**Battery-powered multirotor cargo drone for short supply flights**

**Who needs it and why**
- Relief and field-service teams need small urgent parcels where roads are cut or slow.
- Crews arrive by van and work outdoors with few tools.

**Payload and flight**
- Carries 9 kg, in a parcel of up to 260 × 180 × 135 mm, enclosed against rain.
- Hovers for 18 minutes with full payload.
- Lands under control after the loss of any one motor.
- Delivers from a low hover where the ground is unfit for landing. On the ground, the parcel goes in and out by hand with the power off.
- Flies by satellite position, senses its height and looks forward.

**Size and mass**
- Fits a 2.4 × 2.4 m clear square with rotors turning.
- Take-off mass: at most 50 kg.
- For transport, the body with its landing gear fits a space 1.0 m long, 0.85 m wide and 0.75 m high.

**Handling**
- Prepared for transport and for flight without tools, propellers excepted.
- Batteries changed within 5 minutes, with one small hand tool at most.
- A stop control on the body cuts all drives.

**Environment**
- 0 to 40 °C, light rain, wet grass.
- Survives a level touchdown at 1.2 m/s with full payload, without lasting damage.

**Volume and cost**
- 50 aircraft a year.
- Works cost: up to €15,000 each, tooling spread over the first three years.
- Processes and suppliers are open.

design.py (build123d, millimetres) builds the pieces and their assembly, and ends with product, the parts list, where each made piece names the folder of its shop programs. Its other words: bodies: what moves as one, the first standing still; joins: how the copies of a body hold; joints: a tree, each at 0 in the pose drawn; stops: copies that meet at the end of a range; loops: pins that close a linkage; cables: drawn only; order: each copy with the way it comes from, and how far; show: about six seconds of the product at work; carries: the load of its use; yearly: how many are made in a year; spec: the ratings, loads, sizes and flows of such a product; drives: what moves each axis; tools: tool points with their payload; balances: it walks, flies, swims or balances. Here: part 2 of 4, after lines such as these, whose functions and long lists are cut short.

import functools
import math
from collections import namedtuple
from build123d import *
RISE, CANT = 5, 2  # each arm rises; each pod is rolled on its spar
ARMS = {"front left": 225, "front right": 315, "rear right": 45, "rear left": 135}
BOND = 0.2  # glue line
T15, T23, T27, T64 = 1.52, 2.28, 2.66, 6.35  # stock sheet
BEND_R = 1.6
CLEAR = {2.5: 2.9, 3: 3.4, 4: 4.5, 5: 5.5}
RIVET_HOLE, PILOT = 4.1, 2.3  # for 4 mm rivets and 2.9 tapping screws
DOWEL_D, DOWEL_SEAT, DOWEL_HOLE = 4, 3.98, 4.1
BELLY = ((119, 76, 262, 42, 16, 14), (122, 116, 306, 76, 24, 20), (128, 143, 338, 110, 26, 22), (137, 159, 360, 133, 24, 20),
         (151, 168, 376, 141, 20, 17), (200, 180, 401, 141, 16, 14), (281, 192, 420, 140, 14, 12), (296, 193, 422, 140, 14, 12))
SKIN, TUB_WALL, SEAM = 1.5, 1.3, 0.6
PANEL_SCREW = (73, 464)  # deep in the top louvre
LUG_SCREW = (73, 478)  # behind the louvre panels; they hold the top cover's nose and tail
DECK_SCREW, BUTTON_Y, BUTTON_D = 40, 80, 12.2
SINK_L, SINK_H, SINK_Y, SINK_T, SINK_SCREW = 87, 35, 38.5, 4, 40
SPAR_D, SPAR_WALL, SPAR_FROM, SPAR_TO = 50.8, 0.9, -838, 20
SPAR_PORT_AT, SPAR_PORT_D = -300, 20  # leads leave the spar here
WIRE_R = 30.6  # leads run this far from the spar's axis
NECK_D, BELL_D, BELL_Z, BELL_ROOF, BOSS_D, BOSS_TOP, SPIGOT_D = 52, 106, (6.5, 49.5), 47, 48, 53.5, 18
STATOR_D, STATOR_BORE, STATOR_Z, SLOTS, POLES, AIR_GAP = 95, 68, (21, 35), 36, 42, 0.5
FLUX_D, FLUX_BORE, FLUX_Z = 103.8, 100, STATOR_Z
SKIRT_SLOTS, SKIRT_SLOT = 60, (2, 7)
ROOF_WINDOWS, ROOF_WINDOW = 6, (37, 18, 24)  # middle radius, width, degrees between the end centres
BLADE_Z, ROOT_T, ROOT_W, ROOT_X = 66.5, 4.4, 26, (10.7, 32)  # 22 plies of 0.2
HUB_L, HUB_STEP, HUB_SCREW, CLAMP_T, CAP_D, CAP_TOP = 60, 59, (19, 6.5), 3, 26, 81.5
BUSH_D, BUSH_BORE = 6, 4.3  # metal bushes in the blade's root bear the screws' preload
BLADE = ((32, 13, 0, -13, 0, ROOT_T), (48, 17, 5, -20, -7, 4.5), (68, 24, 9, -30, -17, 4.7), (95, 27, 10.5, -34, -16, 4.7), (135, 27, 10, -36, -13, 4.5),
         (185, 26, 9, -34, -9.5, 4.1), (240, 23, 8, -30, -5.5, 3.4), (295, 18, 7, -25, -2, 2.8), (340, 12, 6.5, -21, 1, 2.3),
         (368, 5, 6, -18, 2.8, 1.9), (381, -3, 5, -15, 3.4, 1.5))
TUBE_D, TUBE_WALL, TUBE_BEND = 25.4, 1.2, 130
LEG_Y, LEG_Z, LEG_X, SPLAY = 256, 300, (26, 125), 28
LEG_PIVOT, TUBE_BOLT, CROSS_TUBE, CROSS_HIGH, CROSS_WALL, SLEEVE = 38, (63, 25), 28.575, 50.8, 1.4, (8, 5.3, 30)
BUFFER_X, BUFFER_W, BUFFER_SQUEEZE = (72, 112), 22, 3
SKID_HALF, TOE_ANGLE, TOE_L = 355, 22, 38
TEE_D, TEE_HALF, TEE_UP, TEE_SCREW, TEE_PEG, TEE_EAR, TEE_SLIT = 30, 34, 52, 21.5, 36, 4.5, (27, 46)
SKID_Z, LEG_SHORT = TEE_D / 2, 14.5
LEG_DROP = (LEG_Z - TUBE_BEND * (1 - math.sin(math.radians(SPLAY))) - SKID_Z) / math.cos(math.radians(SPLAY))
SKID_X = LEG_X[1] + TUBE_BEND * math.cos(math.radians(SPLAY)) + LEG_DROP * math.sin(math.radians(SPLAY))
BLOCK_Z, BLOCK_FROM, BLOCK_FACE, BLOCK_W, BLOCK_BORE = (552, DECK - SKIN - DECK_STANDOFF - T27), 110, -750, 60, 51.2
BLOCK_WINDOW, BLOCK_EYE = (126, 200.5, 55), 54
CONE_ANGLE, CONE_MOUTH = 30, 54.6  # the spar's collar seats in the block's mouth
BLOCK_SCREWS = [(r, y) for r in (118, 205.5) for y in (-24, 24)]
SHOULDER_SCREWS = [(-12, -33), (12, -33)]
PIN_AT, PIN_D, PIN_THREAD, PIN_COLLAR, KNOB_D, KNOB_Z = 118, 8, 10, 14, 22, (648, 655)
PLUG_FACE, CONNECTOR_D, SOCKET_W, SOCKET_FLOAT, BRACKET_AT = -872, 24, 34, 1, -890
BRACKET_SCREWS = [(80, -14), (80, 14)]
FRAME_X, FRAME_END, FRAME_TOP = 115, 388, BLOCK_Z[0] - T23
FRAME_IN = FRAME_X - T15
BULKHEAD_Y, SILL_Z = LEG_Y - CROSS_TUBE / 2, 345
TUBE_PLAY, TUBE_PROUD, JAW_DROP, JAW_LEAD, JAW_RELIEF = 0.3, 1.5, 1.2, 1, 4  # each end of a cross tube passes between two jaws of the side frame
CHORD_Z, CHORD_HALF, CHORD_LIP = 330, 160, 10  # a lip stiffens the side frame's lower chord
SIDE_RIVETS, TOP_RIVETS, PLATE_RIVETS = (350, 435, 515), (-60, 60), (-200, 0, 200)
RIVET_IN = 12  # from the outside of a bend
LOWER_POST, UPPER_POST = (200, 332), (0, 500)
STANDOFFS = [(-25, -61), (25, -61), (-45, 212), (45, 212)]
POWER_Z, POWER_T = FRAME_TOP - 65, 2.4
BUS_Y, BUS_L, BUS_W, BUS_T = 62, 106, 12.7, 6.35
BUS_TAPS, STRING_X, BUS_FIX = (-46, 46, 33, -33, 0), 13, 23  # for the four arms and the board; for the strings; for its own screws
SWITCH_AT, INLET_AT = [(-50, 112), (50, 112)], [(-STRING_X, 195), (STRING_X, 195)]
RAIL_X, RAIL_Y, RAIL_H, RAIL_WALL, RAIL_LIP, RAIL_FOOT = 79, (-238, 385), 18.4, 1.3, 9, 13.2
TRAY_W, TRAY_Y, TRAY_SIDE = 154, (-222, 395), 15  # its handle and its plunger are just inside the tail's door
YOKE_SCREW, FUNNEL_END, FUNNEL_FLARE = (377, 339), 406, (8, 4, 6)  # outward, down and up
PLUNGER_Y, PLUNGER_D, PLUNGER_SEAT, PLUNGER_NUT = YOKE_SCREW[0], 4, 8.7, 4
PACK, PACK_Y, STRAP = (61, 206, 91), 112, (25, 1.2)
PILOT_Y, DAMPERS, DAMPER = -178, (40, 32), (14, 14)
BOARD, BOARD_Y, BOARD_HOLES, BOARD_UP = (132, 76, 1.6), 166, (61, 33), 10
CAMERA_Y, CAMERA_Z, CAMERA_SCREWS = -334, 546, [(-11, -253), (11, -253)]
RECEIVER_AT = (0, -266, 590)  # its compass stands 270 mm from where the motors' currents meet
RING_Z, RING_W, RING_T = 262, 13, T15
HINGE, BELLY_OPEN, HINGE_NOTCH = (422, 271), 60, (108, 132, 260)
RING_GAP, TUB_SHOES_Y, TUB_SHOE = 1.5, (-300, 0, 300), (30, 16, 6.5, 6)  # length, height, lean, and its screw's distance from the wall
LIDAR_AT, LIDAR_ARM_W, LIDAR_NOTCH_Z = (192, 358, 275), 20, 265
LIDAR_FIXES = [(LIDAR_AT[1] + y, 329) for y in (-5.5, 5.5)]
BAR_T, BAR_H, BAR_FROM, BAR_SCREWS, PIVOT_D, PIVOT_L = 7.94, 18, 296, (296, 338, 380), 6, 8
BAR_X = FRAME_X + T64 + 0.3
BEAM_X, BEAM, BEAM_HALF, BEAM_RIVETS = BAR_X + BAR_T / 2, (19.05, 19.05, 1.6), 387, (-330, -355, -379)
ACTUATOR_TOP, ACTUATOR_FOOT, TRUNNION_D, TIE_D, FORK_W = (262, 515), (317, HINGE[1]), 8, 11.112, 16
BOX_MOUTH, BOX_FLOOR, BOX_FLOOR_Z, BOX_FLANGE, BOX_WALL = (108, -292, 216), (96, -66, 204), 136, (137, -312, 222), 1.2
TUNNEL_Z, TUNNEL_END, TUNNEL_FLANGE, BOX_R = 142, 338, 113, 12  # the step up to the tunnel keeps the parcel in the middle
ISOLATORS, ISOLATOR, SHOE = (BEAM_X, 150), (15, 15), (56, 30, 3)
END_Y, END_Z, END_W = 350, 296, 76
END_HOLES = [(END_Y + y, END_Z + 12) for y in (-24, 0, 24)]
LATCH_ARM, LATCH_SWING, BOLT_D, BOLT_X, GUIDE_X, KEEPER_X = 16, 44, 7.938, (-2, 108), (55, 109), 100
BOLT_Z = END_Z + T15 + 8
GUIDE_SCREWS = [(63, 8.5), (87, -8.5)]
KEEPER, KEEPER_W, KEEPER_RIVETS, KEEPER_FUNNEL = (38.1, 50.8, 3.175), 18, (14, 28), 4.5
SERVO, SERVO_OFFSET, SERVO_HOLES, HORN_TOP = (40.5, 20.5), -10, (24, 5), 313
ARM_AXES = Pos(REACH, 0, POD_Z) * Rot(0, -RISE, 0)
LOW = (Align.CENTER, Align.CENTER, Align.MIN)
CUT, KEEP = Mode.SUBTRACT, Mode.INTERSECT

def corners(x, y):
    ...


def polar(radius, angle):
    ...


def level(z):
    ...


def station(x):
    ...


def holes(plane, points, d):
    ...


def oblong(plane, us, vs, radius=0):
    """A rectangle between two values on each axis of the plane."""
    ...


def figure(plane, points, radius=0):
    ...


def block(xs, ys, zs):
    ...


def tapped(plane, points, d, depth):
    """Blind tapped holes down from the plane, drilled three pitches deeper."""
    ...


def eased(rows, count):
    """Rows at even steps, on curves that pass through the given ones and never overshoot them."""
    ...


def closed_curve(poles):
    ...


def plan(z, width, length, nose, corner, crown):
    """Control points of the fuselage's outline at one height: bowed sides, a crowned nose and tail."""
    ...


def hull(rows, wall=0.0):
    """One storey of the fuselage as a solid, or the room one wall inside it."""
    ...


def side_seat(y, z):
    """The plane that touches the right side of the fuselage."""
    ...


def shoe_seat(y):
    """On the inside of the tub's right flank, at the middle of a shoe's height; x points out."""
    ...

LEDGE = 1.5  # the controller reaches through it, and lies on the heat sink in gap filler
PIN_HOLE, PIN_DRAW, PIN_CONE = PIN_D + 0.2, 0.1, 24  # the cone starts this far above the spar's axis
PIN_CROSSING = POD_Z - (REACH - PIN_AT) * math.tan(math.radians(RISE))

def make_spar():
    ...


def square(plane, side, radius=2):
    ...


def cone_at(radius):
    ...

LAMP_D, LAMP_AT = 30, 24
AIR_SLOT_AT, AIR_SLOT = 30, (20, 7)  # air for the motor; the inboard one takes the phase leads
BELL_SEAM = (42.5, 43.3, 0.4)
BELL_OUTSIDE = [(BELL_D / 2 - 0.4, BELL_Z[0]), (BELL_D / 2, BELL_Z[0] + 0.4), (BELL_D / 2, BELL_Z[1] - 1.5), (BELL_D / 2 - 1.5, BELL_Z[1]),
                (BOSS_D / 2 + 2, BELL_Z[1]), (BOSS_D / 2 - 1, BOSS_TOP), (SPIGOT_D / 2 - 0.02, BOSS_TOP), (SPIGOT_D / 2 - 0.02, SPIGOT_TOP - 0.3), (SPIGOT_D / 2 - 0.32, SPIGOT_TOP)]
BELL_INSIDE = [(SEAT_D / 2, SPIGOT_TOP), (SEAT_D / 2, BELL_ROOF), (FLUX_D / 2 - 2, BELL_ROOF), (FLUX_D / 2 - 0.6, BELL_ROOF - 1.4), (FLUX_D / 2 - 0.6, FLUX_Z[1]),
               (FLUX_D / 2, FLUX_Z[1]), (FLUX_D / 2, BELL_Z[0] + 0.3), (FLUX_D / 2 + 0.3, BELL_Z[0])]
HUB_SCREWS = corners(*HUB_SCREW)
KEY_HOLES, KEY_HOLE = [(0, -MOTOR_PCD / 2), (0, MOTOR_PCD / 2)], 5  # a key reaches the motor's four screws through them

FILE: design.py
def roof_window():
    radius, width, angle = ROOF_WINDOW
    with BuildSketch() as window:
        SlotArc(Edge.make_circle(radius, start_angle=-angle / 2, end_angle=angle / 2), width)
    return window.sketch


def make_motor_bell():
    with BuildPart() as bell:
        revolve(figure(Plane.XZ, BELL_OUTSIDE + BELL_INSIDE), Axis.Z)
        revolve(oblong(Plane.XZ, (BELL_D / 2 - BELL_SEAM[2], BELL_D), BELL_SEAM[:2]), Axis.Z, mode=CUT)
        extrude([Pos(0, 0, BELL_ROOF) * Rot(0, 0, 360 / ROOF_WINDOWS * k) * roof_window().face() for k in range(ROOF_WINDOWS)], 10, dir=(0, 0, 1), mode=CUT)
        extrude(holes(level(BELL_ROOF), HUB_SCREWS, 4), 10, mode=CUT)
        extrude(holes(level(BELL_ROOF), KEY_HOLES, KEY_HOLE), 10, mode=CUT)
        with Locations((0, 0, BELL_Z[0])), PolarLocations(BELL_D / 2, SKIRT_SLOTS):  # the skirt's slots pump air
            Box(6, *SKIRT_SLOT, align=LOW, mode=CUT)
    return bell.part


FLUX_PLAY = 0.06


def make_flux_ring():
    with BuildPart() as ring:
        with Locations((0, 0, FLUX_Z[0])):
            Cylinder((FLUX_D - FLUX_PLAY) / 2, FLUX_Z[1] - FLUX_Z[0], align=LOW)
        Hole(FLUX_BORE / 2)
        chamfer(ring.edges().filter_by(GeomType.CIRCLE).group_by(Axis.Z)[-1], 0.3)
    return ring.part


def make_magnet_ring():
    """Bought: 42 arc magnets on their carrier."""
    with BuildPart() as ring:
        with BuildSketch(level(STATOR_Z[0])):
            Circle(FLUX_BORE / 2 - 0.04)
            Circle(STATOR_D / 2 + AIR_GAP, mode=CUT)
            with PolarLocations(STATOR_D / 2 + AIR_GAP, POLES):
                Rectangle(3, 1.2, mode=CUT)
        extrude(amount=STATOR_Z[1] - STATOR_Z[0])
    return ring.part


ROOT_Z = (BLADE_Z - ROOT_T / 2, BLADE_Z + ROOT_T / 2)
HUB_FOOT_L, HUB_R = 46, 5
TOWER_X, TOWER_TOP = ROOT_X[0] - 0.2, ROOT_Z[1]


def hub_outline(z, length):
    return oblong(level(z), (-length / 2, length / 2), (-ROOT_W / 2, ROOT_W / 2), HUB_R)


def make_prop_hub():
    """The clamp lies on its tower and on the blades' bushes, metal on metal."""
    with BuildPart() as hub:
        extrude(hub_outline(BOSS_TOP, HUB_FOOT_L), HUB_STEP - BOSS_TOP)
        extrude(hub_outline(HUB_STEP, HUB_L), ROOT_Z[0] - HUB_STEP)
        add(block((-TOWER_X, TOWER_X), (-ROOT_W / 2, ROOT_W / 2), (ROOT_Z[0], TOWER_TOP)))
        extrude(holes(level(BOSS_TOP), [(0, 0)], SPIGOT_D), TOWER_TOP - BOSS_TOP, mode=CUT)
        extrude(holes(level(BOSS_TOP), HUB_SCREWS, CLEAR[4]), 20, mode=CUT)
    return hub.part


CAP_BORE, FLUTE_D, FLUTES = 18, 4.5, [polar(13.5, 22.5 + 45 * k) for k in range(8)]


def make_hub_clamp():
    with BuildPart() as clamp:
        extrude(hub_outline(ROOT_Z[1], HUB_L), CLAMP_T)
        extrude(holes(level(ROOT_Z[1]), [(0, 0)], CAP_D - 1), CAP_TOP - ROOT_Z[1])
        extrude(holes(level(ROOT_Z[1] + CLAMP_T), FLUTES, FLUTE_D), 20, mode=CUT)
        extrude(holes(level(ROOT_Z[1]), [(0, 0)], CAP_BORE), 20, mode=CUT)
        extrude(holes(level(ROOT_Z[1]), HUB_SCREWS, CLEAR[4]), CLAMP_T, mode=CUT)
    return clamp.part


# ================================================================ propeller blade: x along it, thrust along +z
CHORD = (0, 0.05, 0.18, 0.38, 0.6, 0.8, 0.95, 1)
AEROFOIL = (0.36, 0.7, 1, 1.02, 0.8, 0.5, 0.24, 0)  # thickness at those shares of the chord
CAMBER, TRAILING_EDGE = 0.045, 0.9


def foil_share(x):
    """0 at the flat root, 1 where the section has become an aerofoil."""
    f = min(max((x - ROOT_X[1]) / 30, 0), 1)
    return f * f * (3 - 2 * f)


def camber_line(row):
    x, y0, z0, y1, z1, _ = row
    bow = CAMBER * (y0 - y1) * foil_share(x)
    return [Vector(x, y0 + (y1 - y0) * f, z0 + (z1 - z0) * f + 4 * bow * f * (1 - f)) for f in CHORD]


def blade_section(row):
    shares = [flat + (foil - flat) * foil_share(row[0]) for flat, foil in zip((0.5, 1, 1, 1, 1, 1, 1, 0.5), AEROFOIL)]
    halves = [Vector(0, 0, max(share * row[5], TRAILING_EDGE) / 2) for share in shares]
    back, face = ([p + h * way for p, h in zip(camber_line(row), halves)] for way in (1, -1))
    ring = back + face[::-1]
    return closed_curve(ring[10:] + ring[:10])


BLADE_ROWS, ROOT_HOLES = eased(BLADE, 30), [p for p in HUB_SCREWS if p[0] > 0]


@functools.cache
def make_upper_blade():
    """Turns anticlockwise, seen from above."""
    with BuildPart() as blade:
        add(Solid.make_loft([blade_section(row) for row in BLADE_ROWS]))
        extrude(Face(blade_section(BLADE[0])), ROOT_X[1] - ROOT_X[0], dir=(-1, 0, 0))
        extrude(holes(Plane.XY, ROOT_HOLES, BUSH_D + 0.1), ROOT_T, both=True, mode=CUT)  # the bushes are bonded in
    return blade.part


def make_lower_blade():
    """The other hand: it turns clockwise, and cancels the upper rotor's torque."""
    with BuildPart() as blade:
        add(make_upper_blade())
        mirror(about=Plane.XZ, mode=Mode.REPLACE)
    return blade.part


# ================================================================ landing gear
def bent_tube(path):
    with BuildSketch(Plane(path @ 0, z_dir=path % 0)) as section:
        Circle(TUBE_D / 2)
        Circle(TUBE_D / 2 - TUBE_WALL, mode=CUT)
    with BuildPart() as tube:
        sweep(section.sketch, path)
    return tube.part


PEG_HOLE, LEG_HOLE, SLEEVE_HOLE = 5, 5.2, SLEEVE[0] + 0.2
TEE_AXES = Pos(SKID_X, 0, SKID_Z) * Rot(0, -SPLAY, 0)  # z up the right legs, y along the skid


def make_leg():
    with BuildLine(Plane.XZ) as path:
        top = Line((LEG_X[0], LEG_Z), (LEG_X[1], LEG_Z))
        knee = CenterArc((LEG_X[1], LEG_Z - TUBE_BEND), TUBE_BEND, 90, SPLAY - 90)
        PolarLine(knee @ 1, LEG_DROP - LEG_SHORT, SPLAY - 90)
    with BuildPart() as leg:
        add(bent_tube(path.wire()))
        extrude(holes(Plane.XZ, [(LEG_PIVOT, LEG_Z)], SLEEVE_HOLE), 20, both=True, mode=CUT)
        extrude(holes(Plane(TEE_AXES * Plane.YZ.location), [(0, TEE_PEG)], PEG_HOLE), 20, both=True, mode=CUT)
    return leg.part


TOE = (SKID_HALF + TUBE_BEND * math.sin(math.radians(TOE_ANGLE)), TUBE_BEND * (1 - math.cos(math.radians(TOE_ANGLE))))
TIP = tuple(a + b for a, b in zip(TOE, polar(TOE_L, TOE_ANGLE)))


def make_skid():
    with BuildLine(Plane.YZ) as path:
        Line((-TIP[0], TIP[1]), (-TOE[0], TOE[1]))
        RadiusArc((-TOE[0], TOE[1]), (-SKID_HALF, 0), -TUBE_BEND)
        Line((-SKID_HALF, 0), (SKID_HALF, 0))
        RadiusArc((SKID_HALF, 0), TOE, -TUBE_BEND)  # the heel turns up like the toe
        Line(TOE, TIP)
    with BuildPart() as skid:
        add(bent_tube(path.wire()))
        extrude(holes(Plane(Rot(0, -SPLAY, 0) * Plane.YZ.location), [(-LEG_Y, 0), (LEG_Y, 0)], PEG_HOLE), 20, both=True, mode=CUT)
    return skid.part


def make_tee_half():
    """Two of them clamp a leg on its skid; a peg enters each tube."""
    ears = [(-TEE_SCREW, TEE_SCREW), (TEE_SCREW, TEE_SCREW)]
    with BuildPart() as tee:
        Cylinder(TEE_D / 2, 2 * TEE_HALF, rotation=(90, 0, 0))
        Cylinder(TEE_D / 2, TEE_UP, align=LOW)
        extrude(figure(Plane.YZ, [(-TEE_HALF, 8), (TEE_HALF, 8), (TEE_HALF, 16), (8, TEE_UP - 2), (-8, TEE_UP - 2), (-TEE_HALF, 16)]), TEE_EAR)
        Cylinder(TUBE_D / 2, 2 * TEE_HALF, rotation=(90, 0, 0), mode=CUT)
        with Locations((0, 0, LEG_SHORT - 0.2)):
            Cylinder(TUBE_D / 2, TEE_UP, align=LOW, mode=CUT)
        split(bisect_by=station(0.4))
        extrude(holes(station(TUBE_D / 2 + 0.5), [(0, 0), (0, TEE_PEG)], PEG_HOLE - 0.4), -3)
        extrude(holes(Plane.YZ, ears, CLEAR[4]), TEE_EAR, mode=CUT)
        with BuildSketch(Plane.XZ), Locations((0, TEE_SLIT[1])):  # the joint opens into a slit with a round end
            Rectangle(3, TEE_SLIT[1] - TEE_SLIT[0], align=(Align.CENTER, Align.MAX))
            Circle(2.3)
        extrude(amount=TEE_HALF, both=True, mode=CUT)
    return tee.part


def make_skid_cap():
    """A cup that is closed at its inner end."""
    bore = TUBE_D / 2 - TUBE_WALL
    with BuildPart() as cap:
        revolve(figure(Plane.XZ, [(0, -13.5), (bore - 1, -13.5), (bore - 1, 1.5), (TUBE_D / 2, 1.5), (TUBE_D / 2, 0), (bore + 0.3, 0),
                                  (bore + 0.3, -13), (bore - 1.5, -15), (0, -15)]), Axis.Z)
    return cap.part


CROSS_L, CROSS_ROOF = 2 * (FRAME_X + TUBE_PROUD), CROSS_HIGH - CROSS_TUBE / 2 - CROSS_WALL
PIVOTS, TUBE_BOLTS = [(way * LEG_PIVOT, 0) for way in (-1, 1)], [(way * TUBE_BOLT[0], TUBE_BOLT[1]) for way in (-1, 1)]
CROSS_HOLES = {"back": [(PIVOTS + TUBE_BOLTS, LEG_HOLE), ([(0, 11)], 32)], "front": [(PIVOTS, SLEEVE_HOLE), (TUBE_BOLTS, 10), ([(0, 11)], 32)]}
HEEL_HOLES, HEEL_HOLE = [(way * (LEG_X[0] + 4), 0) for way in (-1, 1)], 16  # the legs' inner ends dip into them


def make_cross_tube():
    """The socket of a left and a right leg; its floor is their stop in flight. Four bolts clamp its back wall on the bulkhead,
    and the side frames' jaws keep it from twisting when the skids drag"""
    with BuildPart() as tube:
        with BuildSketch(Plane.YZ), Locations((0, (CROSS_HIGH - CROSS_TUBE) / 2)):
            Rectangle(CROSS_TUBE, CROSS_HIGH)
            Rectangle(CROSS_TUBE - 2 * CROSS_WALL, CROSS_HIGH - 2 * CROSS_WALL, mode=CUT)
        extrude(amount=CROSS_L / 2, both=True)
        for wall, way in (("back", -1), ("front", 1)):
            for points, d in CROSS_HOLES[wall]:
                extrude(holes(Plane.XZ, points, d), way * CROSS_TUBE, mode=CUT)
        extrude(holes(Plane.XY, HEEL_HOLES, HEEL_HOLE), -CROSS_TUBE, mode=CUT)
    return tube.part


def make_buffer():
    """Its bevel lets the leg slide under it."""
    (inner, outer), foot = BUFFER_X, TUBE_D / 2 - BUFFER_SQUEEZE
    with BuildPart() as buffer:
        extrude(figure(Plane.XZ, [(inner, foot), (outer - 5, foot), (outer, foot + 4), (outer, CROSS_ROOF), (inner, CROSS_ROOF)]), BUFFER_W / 2, both=True)
    return buffer.part


# ================================================================ centre frame
BLOCK_EYE_AT = (sum(BLOCK_WINDOW[:2]) / 2, sum(BLOCK_Z) / 2)
BLOCK_THREAD, SHOULDER_THREAD = 11, 7


def block_side():
    """Its outer end is square to the arm."""
    face = (ARM_AXES * Pos(BLOCK_FACE, 0, 0)).position
    return figure(Plane.XZ, [(BLOCK_FROM, z) for z in BLOCK_Z[::-1]] + [(face.X - (z - face.Z) * math.tan(math.radians(RISE)), z) for z in BLOCK_Z])


def block_window():
    return oblong(level(BLOCK_Z[0]), BLOCK_WINDOW[:2], (-BLOCK_WINDOW[2] / 2, BLOCK_WINDOW[2] / 2), 10)


def make_root_block():
    """The socket of one arm: two bored rings, tied by two webs. The arm points along +x."""
    mouth = [(cone_at(BLOCK_BORE / 2)[0], 0), cone_at(BLOCK_BORE / 2), cone_at(CONE_MOUTH / 2), (BLOCK_FACE, 0)]
    with BuildPart() as socket:
        extrude(block_side(), BLOCK_W / 2, both=True)
        extrude(ARM_AXES * holes(station(BLOCK_FACE), [(0, 0)], BLOCK_BORE), -130, mode=CUT)
        revolve(ARM_AXES * figure(Plane.XY, mouth), Axis.X.located(ARM_AXES), mode=CUT)
        extrude(block_window(), 80, mode=CUT)
        extrude(holes(Plane.XZ, [BLOCK_EYE_AT], BLOCK_EYE), BLOCK_W, both=True, mode=CUT)
        add(tapped(level(BLOCK_Z[1]), BLOCK_SCREWS, 5, BLOCK_THREAD), mode=CUT)
        add(tapped(level(BLOCK_Z[0]).rotated((180, 0, 0)), BLOCK_SCREWS, 5, BLOCK_THREAD), mode=CUT)
        add(tapped(Plane(ARM_AXES * station(BLOCK_FACE).location), SHOULDER_SCREWS, 3, SHOULDER_THREAD), mode=CUT)
        extrude(holes(level(BLOCK_Z[0]), [(PIN_AT, 0)], PIN_HOLE), 30, mode=CUT)
        extrude(holes(level(BLOCK_Z[1]), [(PIN_AT, 0)], PIN_THREAD), -30, mode=CUT)
    return socket.part


UPPER_TOP = BLOCK_Z[1] + T27
PIN_TOP, PIN_KNOB, PIN_TIP, PIN_THREAD_END = KNOB_Z[1] - UPPER_TOP, KNOB_Z[0] - UPPER_TOP, BLOCK_Z[0] + 1 - UPPER_TOP, PIN_CROSSING + PIN_CONE - UPPER_TOP
PIN_SEAL, PIN_GROOVE = (11, 2.5), (13, 16.3)
PIN_LIFT = 0.8  # its collar stays this far off the upper plate, so that its cone bears
# Radius, and height from the upper plate.
LOCK_PIN = [(PIN_D / 2 - 0.8, PIN_TIP), (PIN_D / 2, PIN_TIP + 2), (PIN_D / 2, PIN_THREAD_END), (PIN_THREAD / 2, PIN_THREAD_END + 1), (PIN_THREAD / 2, -3),
            (3.9, -3), (3.9, PIN_LIFT), (PIN_COLLAR / 2, PIN_LIFT), (PIN_COLLAR / 2, PIN_KNOB), (KNOB_D / 2 - 0.5, PIN_KNOB), (KNOB_D / 2, PIN_KNOB + 0.5),
            (KNOB_D / 2, PIN_TOP - 0.8), (KNOB_D / 2 - 0.8, PIN_TOP)]


def make_lock_pin():
    """Its knurled knob stands on the deck; an O-ring keeps rain out, and the thread from shaking loose."""
    with BuildPart() as pin:
        revolve(figure(Plane.XZ, [(0, PIN_TIP), *LOCK_PIN, (0, PIN_TOP)]), Axis.Z)
        revolve(oblong(Plane.XZ, (PIN_SEAL[0] / 2, PIN_COLLAR), PIN_GROOVE), Axis.Z, mode=CUT)
    return pin.part


ROOTS = [Rot(0, 0, azimuth) for azimuth in ARMS.values()]


def round_the_arms(points):
    return [tuple((root * Pos(*p)).position)[:2] for root in ROOTS for p in points]


def lobes(reach):
    """A cross that covers the four root blocks."""
    with BuildSketch() as cross:
        for angle in (45, -45):
            RectangleRounded(2 * reach, BLOCK_W, 3, rotation=angle)
    return cross.sketch


def lobe_windows():
    with BuildSketch() as windows:
        with PolarLocations(BLOCK_EYE_AT[0], 4, 45):
            RectangleRounded(66, 38, 10)
    return windows.sketch


def make_upper_plate():
    with BuildPart() as plate:
        with BuildSketch():
            add(lobes(211.5))
            Rectangle(120, 120)
            fillet([v for v in vertices() if math.hypot(v.X, v.Y) < 70], 12)
            add(lobe_windows(), mode=CUT)
            Circle(34, mode=CUT)
            add(oblong(Plane.XY, (-12, 12), (50, BUTTON_Y + 8), 5))  # backs the stop button against a slap
        extrude(amount=T27)
        for points, d in ((round_the_arms(BLOCK_SCREWS), CLEAR[5]), (round_the_arms([(PIN_AT, 0)]), PIN_THREAD + 0.5), (corners(DECK_SCREW, DECK_SCREW), CLEAR[3])):
            extrude(holes(Plane.XY, points, d), T27, mode=CUT)
    return plate.part


DAMPER_AT = [(x, PILOT_Y + y) for x, y in corners(*DAMPERS)]
BOARD_AT = [(x, BOARD_Y + y) for x, y in corners(*BOARD_HOLES)]
PLATE_RIVET_AT = [(way * (FRAME_X - RIVET_IN), y) for way in (-1, 1) for y in PLATE_RIVETS] + [(x, way * (BULKHEAD_Y - RIVET_IN)) for way in (-1, 1) for x in TOP_RIVETS]


def make_lower_plate():
    with BuildPart() as plate:
        with BuildSketch():
            RectangleRounded(2 * FRAME_X, 2 * BULKHEAD_Y, 6)
            RectangleRounded(64, 524, 8)
            add(lobes(215))
            add(lobe_windows(), mode=CUT)
            Circle(55, mode=CUT)  # the arms' leads drop to the fuses and the bus bar here
            for xs, ys in (((-36, 36), (66, 124)), ((-36, 36), (136, 214)), ((-31, 31), (-216, -134)), ((60, 90), (-34, 34)), ((-90, -60), (-34, 34))):
                add(oblong(Plane.XY, xs, ys, 10), mode=CUT)
            with Locations(*corners(74, 166)):
                RectangleRounded(38, 52, 10, mode=CUT)
        extrude(amount=T23)
        for points, d in ((round_the_arms(BLOCK_SCREWS), CLEAR[5]), (PLATE_RIVET_AT, RIVET_HOLE), (STANDOFFS, CLEAR[4]),
                          (round_the_arms(BRACKET_SCREWS) + DAMPER_AT + BOARD_AT + CAMERA_SCREWS, CLEAR[3])):
            extrude(holes(Plane.XY, points, d), T23, mode=CUT)
    return plate.part


# A flange rises from the web's edge a to b, which has the outside on its right. Holes: from a, up from the web's outer face, diameter.
Flange = namedtuple("Flange", "a b height holes", defaults=[()])
SETBACK = BEND_R + T15


def folded(web, t, flanges):
    """A sheet piece: its web on z = 0, its flanges bent up square."""
    with BuildPart() as sheet:
        extrude(web, t, dir=(0, 0, 1))
        for a, b, height, bores in flanges:
            along = (Vector(b) - Vector(a)).normalized()
            outward, r = along.cross(Vector(0, 0, 1)), BEND_R + t
            with BuildSketch(Plane(a, x_dir=outward, z_dir=-along)) as section:
                with Locations((0, r)):
                    Circle(r)
                    Circle(BEND_R, mode=CUT)
                Rectangle(r, r, align=Align.MIN, mode=KEEP)
                with Locations((BEND_R, r)):
                    Rectangle(t, height - r, align=Align.MIN)
            extrude(section.sketch, math.dist(a, b), dir=along)
            for u, v, d in bores:
                extrude(holes(Plane(Vector(a) + outward * r, x_dir=along, z_dir=outward), [(u, v)], d), -t, mode=CUT)
    return sheet.part


FLANGE_SCREW = tuple(abs(v) for v in round_the_arms([BLOCK_SCREWS[0]])[2])  # this block screw also takes the side frame's flange
CLINCH_HOLE, POST_PEG = 4.2, 9
_top, _end, _tab = FRAME_TOP - SETBACK, FRAME_END - SETBACK, (PANEL_SCREW[1] - 12, LUG_SCREW[1] + 7)
_chord = CHORD_Z + SETBACK
_tab_holes = [(PANEL_SCREW, CLINCH_HOLE), (LUG_SCREW, CLEAR[3])]
SIDE_FLANGES = [Flange((250, _top), (-250, _top), 22, [(250 + y, RIVET_IN, RIVET_HOLE) for y in PLATE_RIVETS]
                       + [(250 + way * FLANGE_SCREW[1], FRAME_X - FLANGE_SCREW[0], CLEAR[5]) for way in (-1, 1)]),
                Flange((_end, _tab[0]), (_end, _tab[1]), 50, [(z - _tab[0], FRAME_X - x, d) for (x, z), d in _tab_holes]),
                Flange((-_end, _tab[1]), (-_end, _tab[0]), 50, [(_tab[1] - z, FRAME_X - x, d) for (x, z), d in _tab_holes]),
                Flange((-CHORD_HALF, _chord), (CHORD_HALF, _chord), CHORD_LIP)]


def mirrored(points):
    return [*points, *[(-x, y) for x, y in points[::-1]]]


def side_frame_web():
    inner, outer = (LEG_Y + way * (CROSS_TUBE / 2 + TUBE_PLAY) for way in (-1, 1))
    foot, crotch = LEG_Z - CROSS_TUBE / 2 - JAW_DROP, LEG_Z + CROSS_ROOF + CROSS_WALL + TUBE_PLAY
    jaws = [(190, 322), (228, foot), (inner - JAW_LEAD, foot), (inner, foot + JAW_LEAD), (inner, crotch),
            (outer, crotch), (outer, foot + JAW_LEAD), (outer + JAW_LEAD, foot), (286, foot), (300, END_Z - 3)]
    with BuildSketch() as web:
        Polygon(*mirrored([(CHORD_HALF + 4, _chord), (175, 322), *jaws, (_end, END_Z - 3), (_end, _tab[1] + 4), (256, _top)]), align=None)
        add(holes(Plane.XY, mirrored([(inner, crotch), (outer, crotch)]), JAW_RELIEF), mode=CUT)
        for window in ([(12, 360), (12, 526), (195, 526)], [(30, 344), (190, 344), (214, 372), (214, 511)],
                       [(244, 388), (320, 344), (368, 344), (368, 474), (312, 499), (244, 499)]):
            for way in (-1, 1):
                add(figure(Plane.XY, [(way * y, z) for y, z in window], 8), mode=CUT)
        for points, d in (([(BULKHEAD_Y - RIVET_IN, z) for z in SIDE_RIVETS], RIVET_HOLE), (END_HOLES, RIVET_HOLE + 0.1), ([ACTUATOR_TOP], TRUNNION_D + 0.3),
                          ([LOWER_POST, (LOWER_POST[0] - POST_PEG, LOWER_POST[1]), YOKE_SCREW, *LIDAR_FIXES], CLEAR[3])):
            add(holes(Plane.XY, mirrored(points), d), mode=CUT)
        add(holes(Plane.XY, [UPPER_POST, (0, UPPER_POST[1] - POST_PEG)], CLEAR[3]), mode=CUT)
    return web.sketch


def make_side_frame():
    """A truss from nose to tail, with a pair of jaws for each cross tube; x runs along the fuselage and y up."""
    return folded(side_frame_web(), T15, SIDE_FLANGES)


RAIL_RIVET_X = RAIL_X + 7
_side, _sill, _foot = FRAME_IN - SETBACK, SILL_Z - SETBACK, 330
BULKHEAD_FLANGES = [Flange((92.5, _sill), (-92.5, _sill), 22, [(92.5 + x, RIVET_IN, RIVET_HOLE) for x in (-RAIL_RIVET_X, RAIL_RIVET_X)]),
                    Flange((88, _top), (-88, _top), 20, [(88 + x, RIVET_IN, RIVET_HOLE) for x in TOP_RIVETS]),
                    Flange((_side, _foot), (_side, 535), 20, [(z - _foot, RIVET_IN, RIVET_HOLE) for z in SIDE_RIVETS]),
                    Flange((-_side, 535), (-_side, _foot), 20, [(535 - z, RIVET_IN, RIVET_HOLE) for z in SIDE_RIVETS])]


def bulkhead_web():
    with BuildSketch() as web:
        add(oblong(Plane.XY, (-_side, _side), (LEG_Z - CROSS_TUBE / 2, _top), 3))
        add(oblong(Plane.XY, (-95, 95), (_sill, 526), 2), mode=CUT)  # the battery tray passes here
        add(holes(Plane.XY, [(x, LEG_Z + z) for x, z in PIVOTS + TUBE_BOLTS], LEG_HOLE), mode=CUT)
        add(holes(Plane.XY, [(0, 313)], 38), mode=CUT)
        add(holes(Plane.XY, [(-88, 309), (88, 309)], 30), mode=CUT)
    return web.sketch


def make_bulkhead():
    return folded(bulkhead_web(), T15, BULKHEAD_FLANGES)


def post(y, z, peg):
    """Carries a side shell on the side frame: a screw at each end, and a peg against turning."""
    seat = side_seat(y, z).offset(-SKIN - 0.04)
    seat = Plane(seat.origin - Vector(FRAME_X, y, z), z_dir=seat.z_dir)
    with BuildPart() as part:
        extrude(holes(Plane.YZ, [(0, 0)], 11), 80)
        split(bisect_by=seat, keep=Keep.BOTTOM)
        with BuildSketch(Plane.YZ):
            SlotCenterPoint((peg[0] / 2, peg[1] / 2), peg, 11.5)
        extrude(amount=4)
        extrude(holes(Plane.YZ, [peg], 3), -2.5)
        extrude(holes(Plane.YZ, [(0, 0)], PILOT), 10, mode=CUT)
        extrude(holes(seat, [(0, 0)], PILOT), -10, mode=CUT)
    return part.part


def make_lower_post():
    return post(*LOWER_POST, (-POST_PEG, 0))


def make_upper_post():
    return post(*UPPER_POST, (0, -POST_PEG))


def make_socket_bracket():
    """The socket is bedded in it in silicone rubber with the arm pinned in place, so that it floats."""
    hole = SOCKET_W + 2 * SOCKET_FLOAT
    with BuildPart() as bracket:
        extrude(ARM_AXES * oblong(station(BRACKET_AT), (-hole / 2 - 3, hole / 2 + 3), (-27, hole / 2 + 3), 4), 6)
        add(block((73, 86), (-21.5, 21.5), (BLOCK_Z[0], BLOCK_Z[0] + 9)))
        extrude(ARM_AXES * square(station(BRACKET_AT), hole), 6, mode=CUT)
        extrude(holes(level(BLOCK_Z[0]), BRACKET_SCREWS, PILOT), 8.5, mode=CUT)
    return bracket.part


CAMERA_FIX = [(-7, CAMERA_Z - 4), (7, CAMERA_Z - 4)]


def make_camera_bracket():
    """Its mast carries the satellite receiver."""
    top = BLOCK_Z[0] + 9
    with BuildPart() as bracket:
        extrude(figure(Plane.YZ, [(-246, BLOCK_Z[0]), (-246, top), (CAMERA_Y, top - 2), (CAMERA_Y, CAMERA_Z - 12), (CAMERA_Y + 4, CAMERA_Z - 12),
                                  (CAMERA_Y + 4, BLOCK_Z[0])]), 16, both=True)
        extrude(oblong(level(BLOCK_Z[0]), (-12.5, 12.5), (CAMERA_Y + 8, RECEIVER_AT[1] - 12), 4), 10, mode=CUT)
        with Locations(RECEIVER_AT):
            Cylinder(20, 1.6, align=(Align.CENTER, Align.CENTER, Align.MAX))
            for turn in (0, 90):
                Box(20, 1.8, RECEIVER_AT[2] - BLOCK_Z[0], rotation=(0, 0, turn), align=(Align.CENTER, Align.CENTER, Align.MAX))
        extrude(holes(level(BLOCK_Z[0]), CAMERA_SCREWS, PILOT), 9, mode=CUT)
        extrude(holes(Plane.XZ.offset(-CAMERA_Y), CAMERA_FIX, CLEAR[2.5]), -4, mode=CUT)
    return bracket.part


PILOT_TRAY_T, PILOT_HOLES = 2, [(corners(*DAMPERS), CLEAR[3])]


def pilot_tray_outline():
    return oblong(Plane.XY, (-48, 48), (-40, 40), 8)


def make_pilot_tray():
    with BuildPart() as tray:
        extrude(pilot_tray_outline(), PILOT_TRAY_T)
        for points, d in PILOT_HOLES:
            extrude(holes(Plane.XY, points, d), PILOT_TRAY_T, mode=CUT)
    return tray.part


def make_avionics_board():
    with BuildPart() as board:
        extrude(oblong(Plane.XY, (-BOARD[0] / 2, BOARD[0] / 2), (-BOARD[1] / 2, BOARD[1] / 2), 3), BOARD[2])
        extrude(holes(Plane.XY, corners(*BOARD_HOLES), 3.2), BOARD[2], mode=CUT)
    return board.part


UNIT_FIXES = {"Fuse": [(0, -30), (0, 30)], "Main switch": [(0, -20), (0, 20)], "Battery inlet": [(-7, -6), (7, -6)]}
UNIT_AT = {"Fuse": [(0, 0)], "Main switch": SWITCH_AT, "Battery inlet": INLET_AT}

UNIT_SCREW_AT = [(x + u, y + v) for name in UNIT_AT for x, y in UNIT_AT[name] for u, v in UNIT_FIXES[name]]
BUS_THREADS = {4: (-BUS_FIX, BUS_FIX), 5: BUS_TAPS, 6: (-STRING_X, STRING_X)}
BUS_FIX_AT, BUS_TAP_AT, STRING_AT = ([(x, BUS_Y) for x in xs] for xs in BUS_THREADS.values())
POWER_HOLES = [(STANDOFFS + BUS_FIX_AT, CLEAR[4]), (BUS_TAP_AT + STRING_AT, 6.5), (UNIT_SCREW_AT, CLEAR[3])]


def power_deck_outline():
    return figure(Plane.XY, mirrored([(32, -68), (24, -40), (24, 40), (56, 52), (66, 84), (66, 140), (40, 176), (54, 219)]), 6)


def make_power_deck():
    with BuildPart() as deck:
        extrude(power_deck_outline(), POWER_T)
        for points, d in POWER_HOLES:
            extrude(holes(Plane.XY, points, d), POWER_T, mode=CUT)
    return deck.part


def make_bus_bar():
    """The minus bar; the fuse block is the plus one."""
    with BuildPart() as bar:
        extrude(oblong(Plane.XY, (-BUS_L / 2, BUS_L / 2), (-BUS_W / 2, BUS_W / 2)), BUS_T)
        for d, xs in BUS_THREADS.items():
            extrude(holes(Plane.XY, [(x, 0) for x in xs], d), BUS_T, mode=CUT)
    return bar.part


# A channel that opens toward -x, with a foot: across, up.
RAIL_SECTION = [(-RAIL_LIP, 0), (RAIL_FOOT, 0), (RAIL_FOOT, RAIL_WALL), (0, RAIL_WALL), (0, RAIL_H), (-RAIL_LIP, RAIL_H), (-RAIL_LIP, RAIL_H - RAIL_WALL),
                (-RAIL_WALL, RAIL_H - RAIL_WALL), (-RAIL_WALL, RAIL_WALL), (-RAIL_LIP, RAIL_WALL)]
RAIL_HALF, RAIL_MIDDLE = (RAIL_Y[1] - RAIL_Y[0]) / 2, sum(RAIL_Y) / 2
RAIL_RIVETS = [(way * RAIL_RIVET_X, y) for way in (1, -1) for y in (RIVET_IN - BULKHEAD_Y, BULKHEAD_Y - RIVET_IN)]
# Drilled alike from both ends, it fits either side; a spare hole takes the yoke's screw.
RAIL_HOLES = [(RAIL_RIVET_X - RAIL_X, way * (y - RAIL_MIDDLE)) for way in (1, -1) for _, y in RAIL_RIVETS[:2]]
RAIL_SCREWS = [(way * RAIL_RIVET_X, RAIL_MIDDLE + RAIL_HOLES[2][1]) for way in (1, -1)]


def make_battery_rail():
    with BuildPart() as rail:
        extrude(figure(Plane.XZ, RAIL_SECTION), RAIL_HALF, both=True)
        extrude(holes(Plane.XY, RAIL_HOLES, RIVET_HOLE), RAIL_WALL, mode=CUT)
    return rail.part


def make_rail_yoke():
    """Carries the rails' ends, funnels the tray into them and takes the plunger's pin."""
    (y, z), half, wall, mouth = YOKE_SCREW, FRAME_IN - 0.1, 1.6, RAIL_Y[1] + 0.2
    inside = (RAIL_X - RAIL_WALL, SILL_Z + RAIL_WALL, SILL_Z + RAIL_H - RAIL_WALL)
    flared = [v + way * flare for v, way, flare in zip(inside, (1, -1, 1), FUNNEL_FLARE)]

    def funnel(grow):
        return [oblong(Plane.XZ.offset(-at), (RAIL_X - RAIL_LIP, x + grow), (low - grow, high + grow)) for at, (x, low, high) in ((mouth, inside), (FUNNEL_END, flared))]

    with BuildPart() as yoke:
        add(block((0, half), (y - 6, mouth + 2), (z - 4, SILL_Z)))
        for xs in ((6, RAIL_X - RAIL_LIP), (RAIL_RIVET_X + 4, half - 10)):
            add(block(xs, (y - 6 + wall, mouth + 2 - wall), (z - 4, SILL_Z - wall)), mode=CUT)
        loft(funnel(2))
        loft(funnel(0), mode=CUT)
        extrude(holes(level(SILL_Z), RAIL_SCREWS[:1], PILOT), -10, mode=CUT)
        extrude(holes(station(half), [YOKE_SCREW], PILOT), -10, mode=CUT)
        mirror(about=Plane.YZ)
        extrude(holes(level(SILL_Z), [(0, PLUNGER_Y)], PLUNGER_D + 0.4), -10, mode=CUT)
    return yoke.part


TRAY_Z, _edge = SILL_Z + RAIL_WALL, TRAY_W / 2 - SETBACK
TRAY_FLANGES = [Flange((_edge, TRAY_Y[0] + 4), (_edge, TRAY_Y[1] - 4), TRAY_SIDE), Flange((-_edge, TRAY_Y[1] - 4), (-_edge, TRAY_Y[0] + 4), TRAY_SIDE),
                Flange((-60, TRAY_Y[0]), (60, TRAY_Y[0]), 16), Flange((50, TRAY_Y[1]), (-50, TRAY_Y[1]), 36, [(u, 21, 20) for u in (22, 50, 78)])]


def tray_web(seat=PLUNGER_SEAT):
    with BuildSketch() as web:
        add(oblong(Plane.XY, (-_edge, _edge), TRAY_Y, 3))
        with Locations(*corners(30, PACK_Y - 56), *corners(30, PACK_Y + 52)):
            RectangleRounded(48, 92, 10, mode=CUT)
        with Locations((-34, 294), (34, 294)):
            RectangleRounded(56, 132, 10, mode=CUT)
        with Locations(*corners(PACK[0] + STRAP[1] / 2, PACK_Y)):
            SlotOverall(STRAP[0] + 6, 3.5, rotation=90, mode=CUT)
        with Locations((0, PLUNGER_Y)):
            Circle(seat / 2, mode=CUT)
    return web.sketch


def make_battery_tray():
    return folded(tray_web(), T15, TRAY_FLANGES)


# ================================================================ belly, latch and hinge
_half = END_W / 2 - SETBACK
_bores = [(_half - 2 + y - END_Y, z - END_Z, RIVET_HOLE + 0.1) for y, z in END_HOLES]
END_FLANGES = [Flange((-104, -_half), (104, -_half), 12), Flange((104, _half), (-104, _half), 12),
               Flange((_side, 2 - _half), (_side, _half - 2), 21, _bores), Flange((-_side, _half - 2), (-_side, 2 - _half), 21, _bores)]
SERVO_SCREWS = [(SERVO_OFFSET + x, y) for x, y in corners(*SERVO_HOLES)]
LIDAR_SCREWS = [(-17, 0), (17, 0)]


def both_ways(points):
    return [(way * x, way * y) for way in (1, -1) for x, y in points]


def latch_plate_web():
    with BuildSketch() as web:
        Rectangle(2 * _side, 2 * _half)
        with Locations((SERVO_OFFSET, 0)):
            Rectangle(SERVO[0] + 0.6, SERVO[1] + 0.6, mode=CUT)
        with Locations(*both_ways([(KEEPER_X, -LATCH_ARM)])):
            RectangleRounded(2 * KEEPER_FUNNEL + 1, KEEPER_W + 9, 1.5, mode=CUT)
        add(holes(Plane.XY, SERVO_SCREWS, PILOT), mode=CUT)
        add(holes(Plane.XY, both_ways([(x, y - LATCH_ARM) for x, y in GUIDE_SCREWS]), CLEAR[3]), mode=CUT)
    return web.sketch


def make_latch_plate():
    return folded(latch_plate_web(), T15, END_FLANGES)


def tail_plate_web():
    with BuildSketch() as web:
        Rectangle(2 * _side, 2 * _half)
        with Locations((-52, 0), (52, 0)):
            RectangleRounded(90, 48, 12, mode=CUT)
    return web.sketch


def make_tail_plate():
    return folded(tail_plate_web(), T15, END_FLANGES)


def make_lidar_bracket():
    """From the right side frame, down past the hinge bar and out through a notch in the tub's rim."""
    (x, y, top), z, leg = LIDAR_AT, LIDAR_FIXES[0][1], BAR_X + BAR_T + 1.5
    arm = [(FRAME_X, z - 6), (leg, z - 6), (leg, top - 8), (x - 15, top - 8), (x - 12, top - 3), (x - 12, top), (leg + 7, top), (leg + 7, z), (leg, z + 6), (FRAME_X, z + 6)]
    with BuildPart() as bracket:
        extrude(figure(Plane.XZ.offset(-y), arm), LIDAR_ARM_W / 2, both=True)
        extrude(oblong(level(top), (x - 15, x + 15), (y - 23, y + 23), 4), -3)
        extrude(holes(level(top), [(x, y)], 21), -8, mode=CUT)
        extrude(holes(level(top), [(x + v, y + u) for u, v in LIDAR_SCREWS], CLEAR[3]), -3, mode=CUT)
        extrude(holes(station(FRAME_X), LIDAR_FIXES, PILOT), 10, mode=CUT)
    return bracket.part


KEEPER_TOP = RING_Z + KEEPER[1]


def make_latch_guide():
    """Its funnel catches a keeper that comes up to 2.9 mm off."""
    floor = END_Z + T15
    with BuildPart() as guide:
        extrude(oblong(Plane.XY, GUIDE_X, (-13.5, 13.5), 3), 18)
        extrude(holes(Plane.YZ, [(0, BOLT_Z - floor)], BOLT_D + 0.6), GUIDE_X[1], mode=CUT)
        add(block((KEEPER_X - 2.2, KEEPER_X + 2.2), (-KEEPER_W / 2 - 2, KEEPER_W / 2 + 2), (0, KEEPER_TOP - floor)), mode=CUT)
        loft([oblong(level(z), (KEEPER_X - x, KEEPER_X + x), (-KEEPER_W / 2 - y, KEEPER_W / 2 + y)) for z, x, y in ((0, KEEPER_FUNNEL, 3), (3.5, 2.2, 2))], mode=CUT)
        extrude(holes(Plane.XY, GUIDE_SCREWS, PILOT), 10, mode=CUT)
    return guide.part


DOWEL_X = LATCH_ARM * math.tan(math.radians(LATCH_SWING / 2))
DOWEL_R = math.hypot(DOWEL_X, LATCH_ARM)
# Along it, radius: its tapered nose draws the keeper home.
LATCH_BOLT = [(BOLT_X[0], BOLT_D / 2 - 0.5), (BOLT_X[0] + 0.5, BOLT_D / 2), (BOLT_X[1] - 3, BOLT_D / 2), (BOLT_X[1], BOLT_D / 2 - 1.5)]


def make_latch_bolt():
    with BuildPart() as bolt:
        revolve(figure(Plane.XY, [(BOLT_X[0], 0), *LATCH_BOLT, (BOLT_X[1], 0)]), Axis.X)
        extrude(holes(Plane.XY, [(DOWEL_X, 0)], DOWEL_SEAT), BOLT_D, both=True, mode=CUT)
    return bolt.part


HORN_SCREWS = [(-6.5, 0), (6.5, 0)]


def make_latch_lever():
    with BuildPart() as lever:
        with BuildSketch():
            SlotOverall(48, 12, rotation=90)
            Circle(11.5)
            with Locations((0, (LATCH_ARM + DOWEL_R) / 2), (0, -(LATCH_ARM + DOWEL_R) / 2)):
                SlotCenterToCenter(DOWEL_R - LATCH_ARM + 0.6, DOWEL_D + 0.3, rotation=90, mode=CUT)
            add(holes(Plane.XY, HORN_SCREWS, CLEAR[3]), mode=CUT)
        extrude(amount=T27)
    return lever.part


KEEPER_EYE = 9


def make_keeper():
    """A slice of angle: its foot runs along +x, its upright along +z."""
    foot, high, wall = KEEPER
    with BuildPart() as keeper:
        extrude(figure(Plane.XZ, [(0, 0), (foot, 0), (foot, wall), (wall, wall), (wall, high), (0, high)]), KEEPER_W / 2, both=True)
        extrude(holes(Plane.YZ, [(0, BOLT_Z - RING_Z)], KEEPER_EYE), wall, mode=CUT)
        extrude(holes(Plane.XY, [(x, 0) for x in KEEPER_RIVETS], RIVET_HOLE), wall, mode=CUT)
    return keeper.part


KEEPER_RIVET_AT = [(x, y - END_Y) for x, y in both_ways([(KEEPER_X + KEEPER[2] / 2 - u, -LATCH_ARM) for u in KEEPER_RIVETS])]
BAR_SCREW_AT, BEAM_RIVET_AT = ([(way * BEAM_X, y) for way in (1, -1) for y in ys] for ys in (BAR_SCREWS, BEAM_RIVETS))
BEAM_HOLES = [([*BAR_SCREWS, -ISOLATORS[1], ISOLATORS[1]], CLEAR[4]), (BEAM_RIVETS, RIVET_HOLE)]


TUB_SHOES = [turn * shoe_seat(y) for turn in (Rot(0, 0, 0), Rot(0, 0, 180)) for y in TUB_SHOES_Y]
SHOE_SCREW_AT = [tuple((shoe * Pos(-TUB_SHOE[3], 0, 0)).position)[:2] for shoe in TUB_SHOES]


def make_belly_ring():
    """The tub hangs by it on the two beams; its nose carries the keepers, and its tail is open for the parcel."""
    rim = Pos(0, 0, RING_T - RING_Z) * section(hull(BELLY, TUB_WALL + RING_GAP), level(RING_Z - RING_T), mode=Mode.PRIVATE).face()
    with BuildSketch() as opening:
        add(Face(closed_curve(plan(0, 188 - RING_W, 416, 139 - RING_W, 14, 12))))
        add(figure(Plane.XY, mirrored([(200, -319), (200, 284), (BEAM_X - 12, 284)])), mode=KEEP)
        add(oblong(Plane.XY, (12 - BEAM_X, BEAM_X - 12), (280, 430)))
        with Locations(*corners(ISOLATORS[0] + 30, ISOLATORS[1])):
            SlotOverall(78, 18, mode=CUT)
        add(oblong(Plane.XY, (-62, 62), (-396, -333), 10))
    with BuildPart() as ring:
        extrude(rim, RING_T, dir=(0, 0, 1))
        extrude(opening.sketch, RING_T, dir=(0, 0, 1), mode=CUT)
        extrude(holes(Plane.XY, corners(*ISOLATORS) + BAR_SCREW_AT, CLEAR[4]), RING_T, mode=CUT)
        extrude(holes(Plane.XY, KEEPER_RIVET_AT + BEAM_RIVET_AT + SHOE_SCREW_AT, RIVET_HOLE), RING_T, mode=CUT)
    return ring.part


def make_belly_beam():
    """A channel along x, with its back on z = 0. Two carry the cargo from the hinge to the latch."""
    width, high, wall = BEAM
    with BuildPart() as beam:
        with BuildSketch(Plane.YZ):
            add(oblong(Plane.XY, (-width / 2, width / 2), (0, high)))
            add(oblong(Plane.XY, (wall - width / 2, width / 2 - wall), (wall, high)), mode=CUT)
        extrude(amount=BEAM_HALF, both=True)
        for places, d in BEAM_HOLES:
            extrude(holes(Plane.XY, [(x, 0) for x in places], d), wall, mode=CUT)
    return beam.part


SHOE_Z = RING_Z + ISOLATOR[1]
BOX_TOP = SHOE_Z + SHOE[2] + BOX_WALL


def cargo_room(grow):
    """The room in the cargo box, grown by a wall. Its front is a ramp, which falls at 27 degrees when the belly is open; a tunnel leads aft."""
    depth = BOX_TOP - BOX_FLOOR_Z
    leans = [(a - b) / depth for a, b in zip(BOX_MOUTH, BOX_FLOOR)]
    out = [grow * math.copysign(math.hypot(1, lean), lean) for lean in leans]

    def hollow(floor, longer):
        sections = []
        for z in (floor - grow, BOX_TOP + 5):
            x, front, back = (v + lean * (z - BOX_FLOOR_Z) + o for v, lean, o in zip(BOX_FLOOR, leans, out))
            sections.append(oblong(level(z), (-x, x), (front + longer, back + longer)))
        with BuildPart() as part:
            loft(sections)
            fillet([e for e in part.edges() if e.center().Z < BOX_TOP], BOX_R + grow)
        return part.part

    with BuildPart() as room:
        add([hollow(BOX_FLOOR_Z, 0), hollow(TUNNEL_Z, TUNNEL_END - BOX_FLOOR[2] + 2 * BOX_R)])
    return room.part


FORK_ACCESS = 12  # the fork pins go in through these holes


def flange_relief(way):
    """Room for an actuator."""
    return oblong(level(BOX_TOP), (way * TUNNEL_FLANGE, way * (BOX_FLANGE[0] + 6)), (BOX_FLANGE[2], TUNNEL_END + 6), 4)


def make_cargo_box():
    with BuildPart() as box:
        add(cargo_room(BOX_WALL))
        extrude(oblong(level(BOX_TOP), (-BOX_FLANGE[0], BOX_FLANGE[0]), (BOX_FLANGE[1], TUNNEL_END)), -BOX_WALL)
        add(block((-200, 200), (-400, TUNNEL_END), (100, BOX_TOP)), mode=KEEP)
        add(cargo_room(0), mode=CUT)
        extrude([flange_relief(way).face() for way in (-1, 1)], BOX_WALL, dir=(0, 0, -1), mode=CUT)
        extrude(holes(level(BOX_TOP), corners(*ISOLATORS), CLEAR[4]), -BOX_WALL, mode=CUT)
        extrude(holes(Plane.YZ, [ACTUATOR_FOOT], FORK_ACCESS), BOX_FLANGE[0], both=True, mode=CUT)
    return box.part


def make_box_shoe():
    """Bonded under the box's flange and on its right wall; it spreads one isolator's load, and its bevel clears the formed corner."""
    length, deep, thick = SHOE
    lean = (BOX_MOUTH[0] - BOX_FLOOR[0]) / (BOX_TOP - BOX_FLOOR_Z)
    wall = lambda z: BOX_FLOOR[0] + lean * (z - BOX_FLOOR_Z) + BOX_WALL + BOND
    top, foot = SHOE_Z + thick, SHOE_Z + thick - deep
    outline = [(wall(top) + 2, top), (wall(top - 2), top - 2), (wall(foot), foot), (wall(foot) + 2, foot), (wall(SHOE_Z) + thick, SHOE_Z - 3), (wall(SHOE_Z) + 2 * thick, SHOE_Z),
               (BOX_FLANGE[0] - 1, SHOE_Z), (BOX_FLANGE[0] - 1, top)]
    with BuildPart() as shoe:
        extrude(figure(Plane.XZ, outline), length / 2, both=True)
        extrude(holes(level(SHOE_Z), [(ISOLATORS[0], 0)], CLEAR[4]), thick, mode=CUT)
    return shoe.part


BAR_THREAD, FORK_HOLE = 10, PIVOT_D + 0.1


def hinge_bar_outline():
    with BuildSketch() as outline:
        SlotCenterPoint(((BAR_FROM + HINGE[0]) / 2, HINGE[1]), HINGE, BAR_H)
        with Locations((BAR_FROM, HINGE[1])):
            Rectangle(BAR_H, BAR_H)
    return outline.sketch


def make_hinge_bar():
    """x runs along the fuselage and y up, as for the lug."""
    underside = Plane((0, RING_Z, BAR_T / 2), x_dir=(1, 0, 0), z_dir=(0, -1, 0))
    with BuildPart() as bar:
        extrude(hinge_bar_outline(), BAR_T)
        extrude(holes(Plane.XY, [HINGE], 5), BAR_T, mode=CUT)
        extrude(holes(Plane.XY, [ACTUATOR_FOOT], FORK_HOLE), BAR_T, mode=CUT)
        add(tapped(underside, [(y, 0) for y in BAR_SCREWS], 4, BAR_THREAD), mode=CUT)
    return bar.part


PIVOT_HOLE = PIVOT_D + 0.3


def make_hinge_lug():
    low, high = HINGE[1] - 7.5, HINGE[1] + 7.5
    with BuildPart() as lug:
        with BuildSketch():
            Polygon((342, 300), (368, 297), (392, low), (HINGE[0], low), (HINGE[0], high), (404, high), (384, 316), (342, 316), align=None)
            fillet([v for v in vertices() if v.X < HINGE[0] - 1], 5)
            with Locations(HINGE):
                Circle(7.5)
                Circle(PIVOT_HOLE / 2, mode=CUT)
            add(holes(Plane.XY, END_HOLES[1:], CLEAR[4]), mode=CUT)
        extrude(amount=T64)
    return lug.part


TIE_THREAD = 13


def make_tie_bar():
    """Stands between the side frames and takes the moment off the actuators' trunnions."""
    with BuildPart() as bar:
        Cylinder(TIE_D / 2, 2 * FRAME_IN)
        for end in (level(FRAME_IN), level(-FRAME_IN).rotated((180, 0, 0))):
            add(tapped(end, [(0, 0)], 6, TIE_THREAD), mode=CUT)
    return bar.part


# ================================================================ bought units
def turned_part(points):
    with BuildPart() as part:
        revolve(figure(Plane.XZ, points), Axis.Z)
    return part.part


def case(size, radius, bosses=(), threads=(), d=3, depth=6):
    """A unit's case on z = 0, with round terminals or sockets (x, y, diameter, height) on top and tapped holes below."""
    with BuildPart() as unit:
        extrude(oblong(Plane.XY, (-size[0] / 2, size[0] / 2), (-size[1] / 2, size[1] / 2), radius), size[2])
        for x, y, across, high in bosses:
            extrude(holes(level(size[2]), [(x, y)], across), high)
        if threads:
            extrude(holes(Plane.XY, threads, d), depth, mode=CUT)
    return unit.part


ESC, ESC_BODY, ESC_EAR = (86, 33, 11.6), 52, 4.5
LEAD_PLUG, LEAD_GRIP = (18, 6.4), 8  # length and thickness, and how far it goes in
PLUG_WIDTHS = {"Feed plug": 20, "Phase plug": 17}
GAP_PAD = (48, 12, 2)  # squeezed to 1.5 on the spar, which spreads part of the controller's heat


def lead_plug_face(plane, piece, grip=0):
    """Keyed by two bevelled corners."""
    half, thick = PLUG_WIDTHS[piece] / 2 + grip, LEAD_PLUG[1] / 2
    return figure(plane, mirrored([(half, -thick), (half, thick - 1.5), (half - 1.5, thick)]))


PLUG_SEATS = {piece: Plane((way * (ESC_BODY / 2 - LEAD_GRIP), 0, WIRE_R - SINK_Y), x_dir=(0, way, 0), z_dir=(way, 0, 0)) for piece, way in zip(PLUG_WIDTHS, (-1, 1))}


def make_speed_controller():
    """Its hot face is z = 0 and its ears are tapped; it has a socket in each end."""
    with BuildPart() as esc:
        with Locations((0, 0, -ESC_EAR)):
            Box(*ESC[:2], ESC_EAR - LEDGE, align=LOW)
            Box(2 * SINK_SCREW - 9, ESC[1], ESC_EAR, align=LOW)
        with Locations((0, 0, -ESC[2])):
            Box(ESC_BODY, *ESC[1:], align=LOW)
        extrude(holes(Plane.XY, [(-SINK_SCREW, 0), (SINK_SCREW, 0)], 2.5), -ESC_EAR, mode=CUT)
        for piece, seat in PLUG_SEATS.items():
            extrude(lead_plug_face(seat, piece), LEAD_GRIP, mode=CUT)
    return esc.part


def make_lead_plug(piece):
    with BuildPart() as plug:
        extrude(lead_plug_face(Plane.XY, piece, 0.04), LEAD_PLUG[0])
    return plug.part


def make_pad(size):
    with BuildPart() as pad:
        Box(*size, align=LOW)
    return pad.part


# Plug and socket sit in their square holes a quarter turn further from arm to arm. Their key then lets an arm home only in its own socket,
# where its cant, its rotors' spin and its controllers' addresses belong.
PLUG_BACK, SOCKET_BACK, SOCKET_MOUTH, PLUG_KEY = PLUG_FACE + 6, BRACKET_AT - 8, PLUG_FACE - 3.5, (4, 2.5)


def keyed_round(z, play):
    with BuildSketch(level(z)) as sketch:
        Circle(CONNECTOR_D / 2 + play)
        Rectangle(PLUG_KEY[0] + 2 * play, CONNECTOR_D / 2 + PLUG_KEY[1] + play, align=(Align.CENTER, Align.MIN))
    return sketch.sketch


def make_arm_plug():
    with BuildPart() as plug:
        extrude(square(Plane.XY, CONNECTOR_D), PLUG_BACK - PLUG_FACE)
        extrude(square(Plane.XY, CONNECTOR_D + 6), -2)
        extrude(keyed_round(-2, 0), -12)
    return plug.part


def make_arm_socket():
    mouth = SOCKET_MOUTH - SOCKET_BACK
    with BuildPart() as socket:
        extrude(square(Plane.XY, SOCKET_W), mouth)
        extrude(square(level(BRACKET_AT + 6 - SOCKET_BACK), SOCKET_W + 6), 2)
        extrude(keyed_round(mouth, 0.2), -12, mode=CUT)
        with Locations((0, 0, mouth - 1.5)):
            Cone(CONNECTOR_D / 2, CONNECTOR_D / 2 + 1.5, 1.5, align=LOW, mode=CUT)
    return socket.part


def make_lamp():
    return turned_part([(0, 0), (LAMP_D / 2, 0), (LAMP_D / 2, 10), (0, 10)])


def make_lead_grommet():
    (length, width), lip = AIR_SLOT, 0.8
    with BuildPart() as grommet:
        for z, high, grow in ((-lip, lip, lip), (0, T15, 0), (T15, lip, lip)):
            with BuildSketch(level(z)):
                SlotOverall(length + grow, width + grow, rotation=90)
                SlotOverall(length - 2 * lip, width - 2 * lip, rotation=90, mode=CUT)
            extrude(amount=high)
    return grommet.part


def make_spar_grommet():
    """Lines the port on the spar's +y side."""
    lip = 0.8
    with BuildPart() as grommet:
        extrude(holes(Plane.XZ, [(0, 0)], SPAR_PORT_D + 3), -SPAR_D)
        extrude(holes(Plane.YZ, [(0, 0)], SPAR_D + 2 * lip), SPAR_PORT_D, both=True, mode=KEEP)
        extrude(holes(Plane.YZ, [(0, 0)], SPAR_D - 2 * SPAR_WALL - 2 * lip), SPAR_PORT_D, both=True, mode=CUT)
        extrude(holes(Plane.XZ, [(0, 0)], SPAR_PORT_D - 2 * lip), -SPAR_D, mode=CUT)
        add(Pos(-SPAR_PORT_AT, 0, 0) * make_spar(), mode=CUT)
    return grommet.part


def make_sleeve():
    outside, bore, length = SLEEVE
    return turned_part([(bore / 2, 0), (outside / 2, 0), (outside / 2, length), (bore / 2, length)])


def make_pin_seal():
    with BuildPart() as seal:
        Torus(sum(PIN_SEAL) / 2, PIN_SEAL[1] / 2)
    return seal.part


ROD_D, CASE_L, ACTUATOR_LEAD = 12, 215, (0, -18, 12)


def make_belly_actuator():
    """Its eye is on the x axis and it pushes along +z; the motor lies beside the screw."""
    with BuildPart() as unit:
        with BuildSketch(Plane.YZ):
            SlotCenterPoint((0, 3), (0, 0), 16)
            Circle(TRUNNION_D / 2 + 0.05, mode=CUT)
        extrude(amount=7, both=True)
        extrude(oblong(level(ACTUATOR_LEAD[2]), (-10, 10), (-26, 10), 5), 58)
        extrude(holes(level(20), [(0, 0)], ROD_D + 4), CASE_L - 20)
        extrude(holes(level(20), [(0, 0)], ROD_D + 0.1), CASE_L, mode=CUT)
    return unit.part
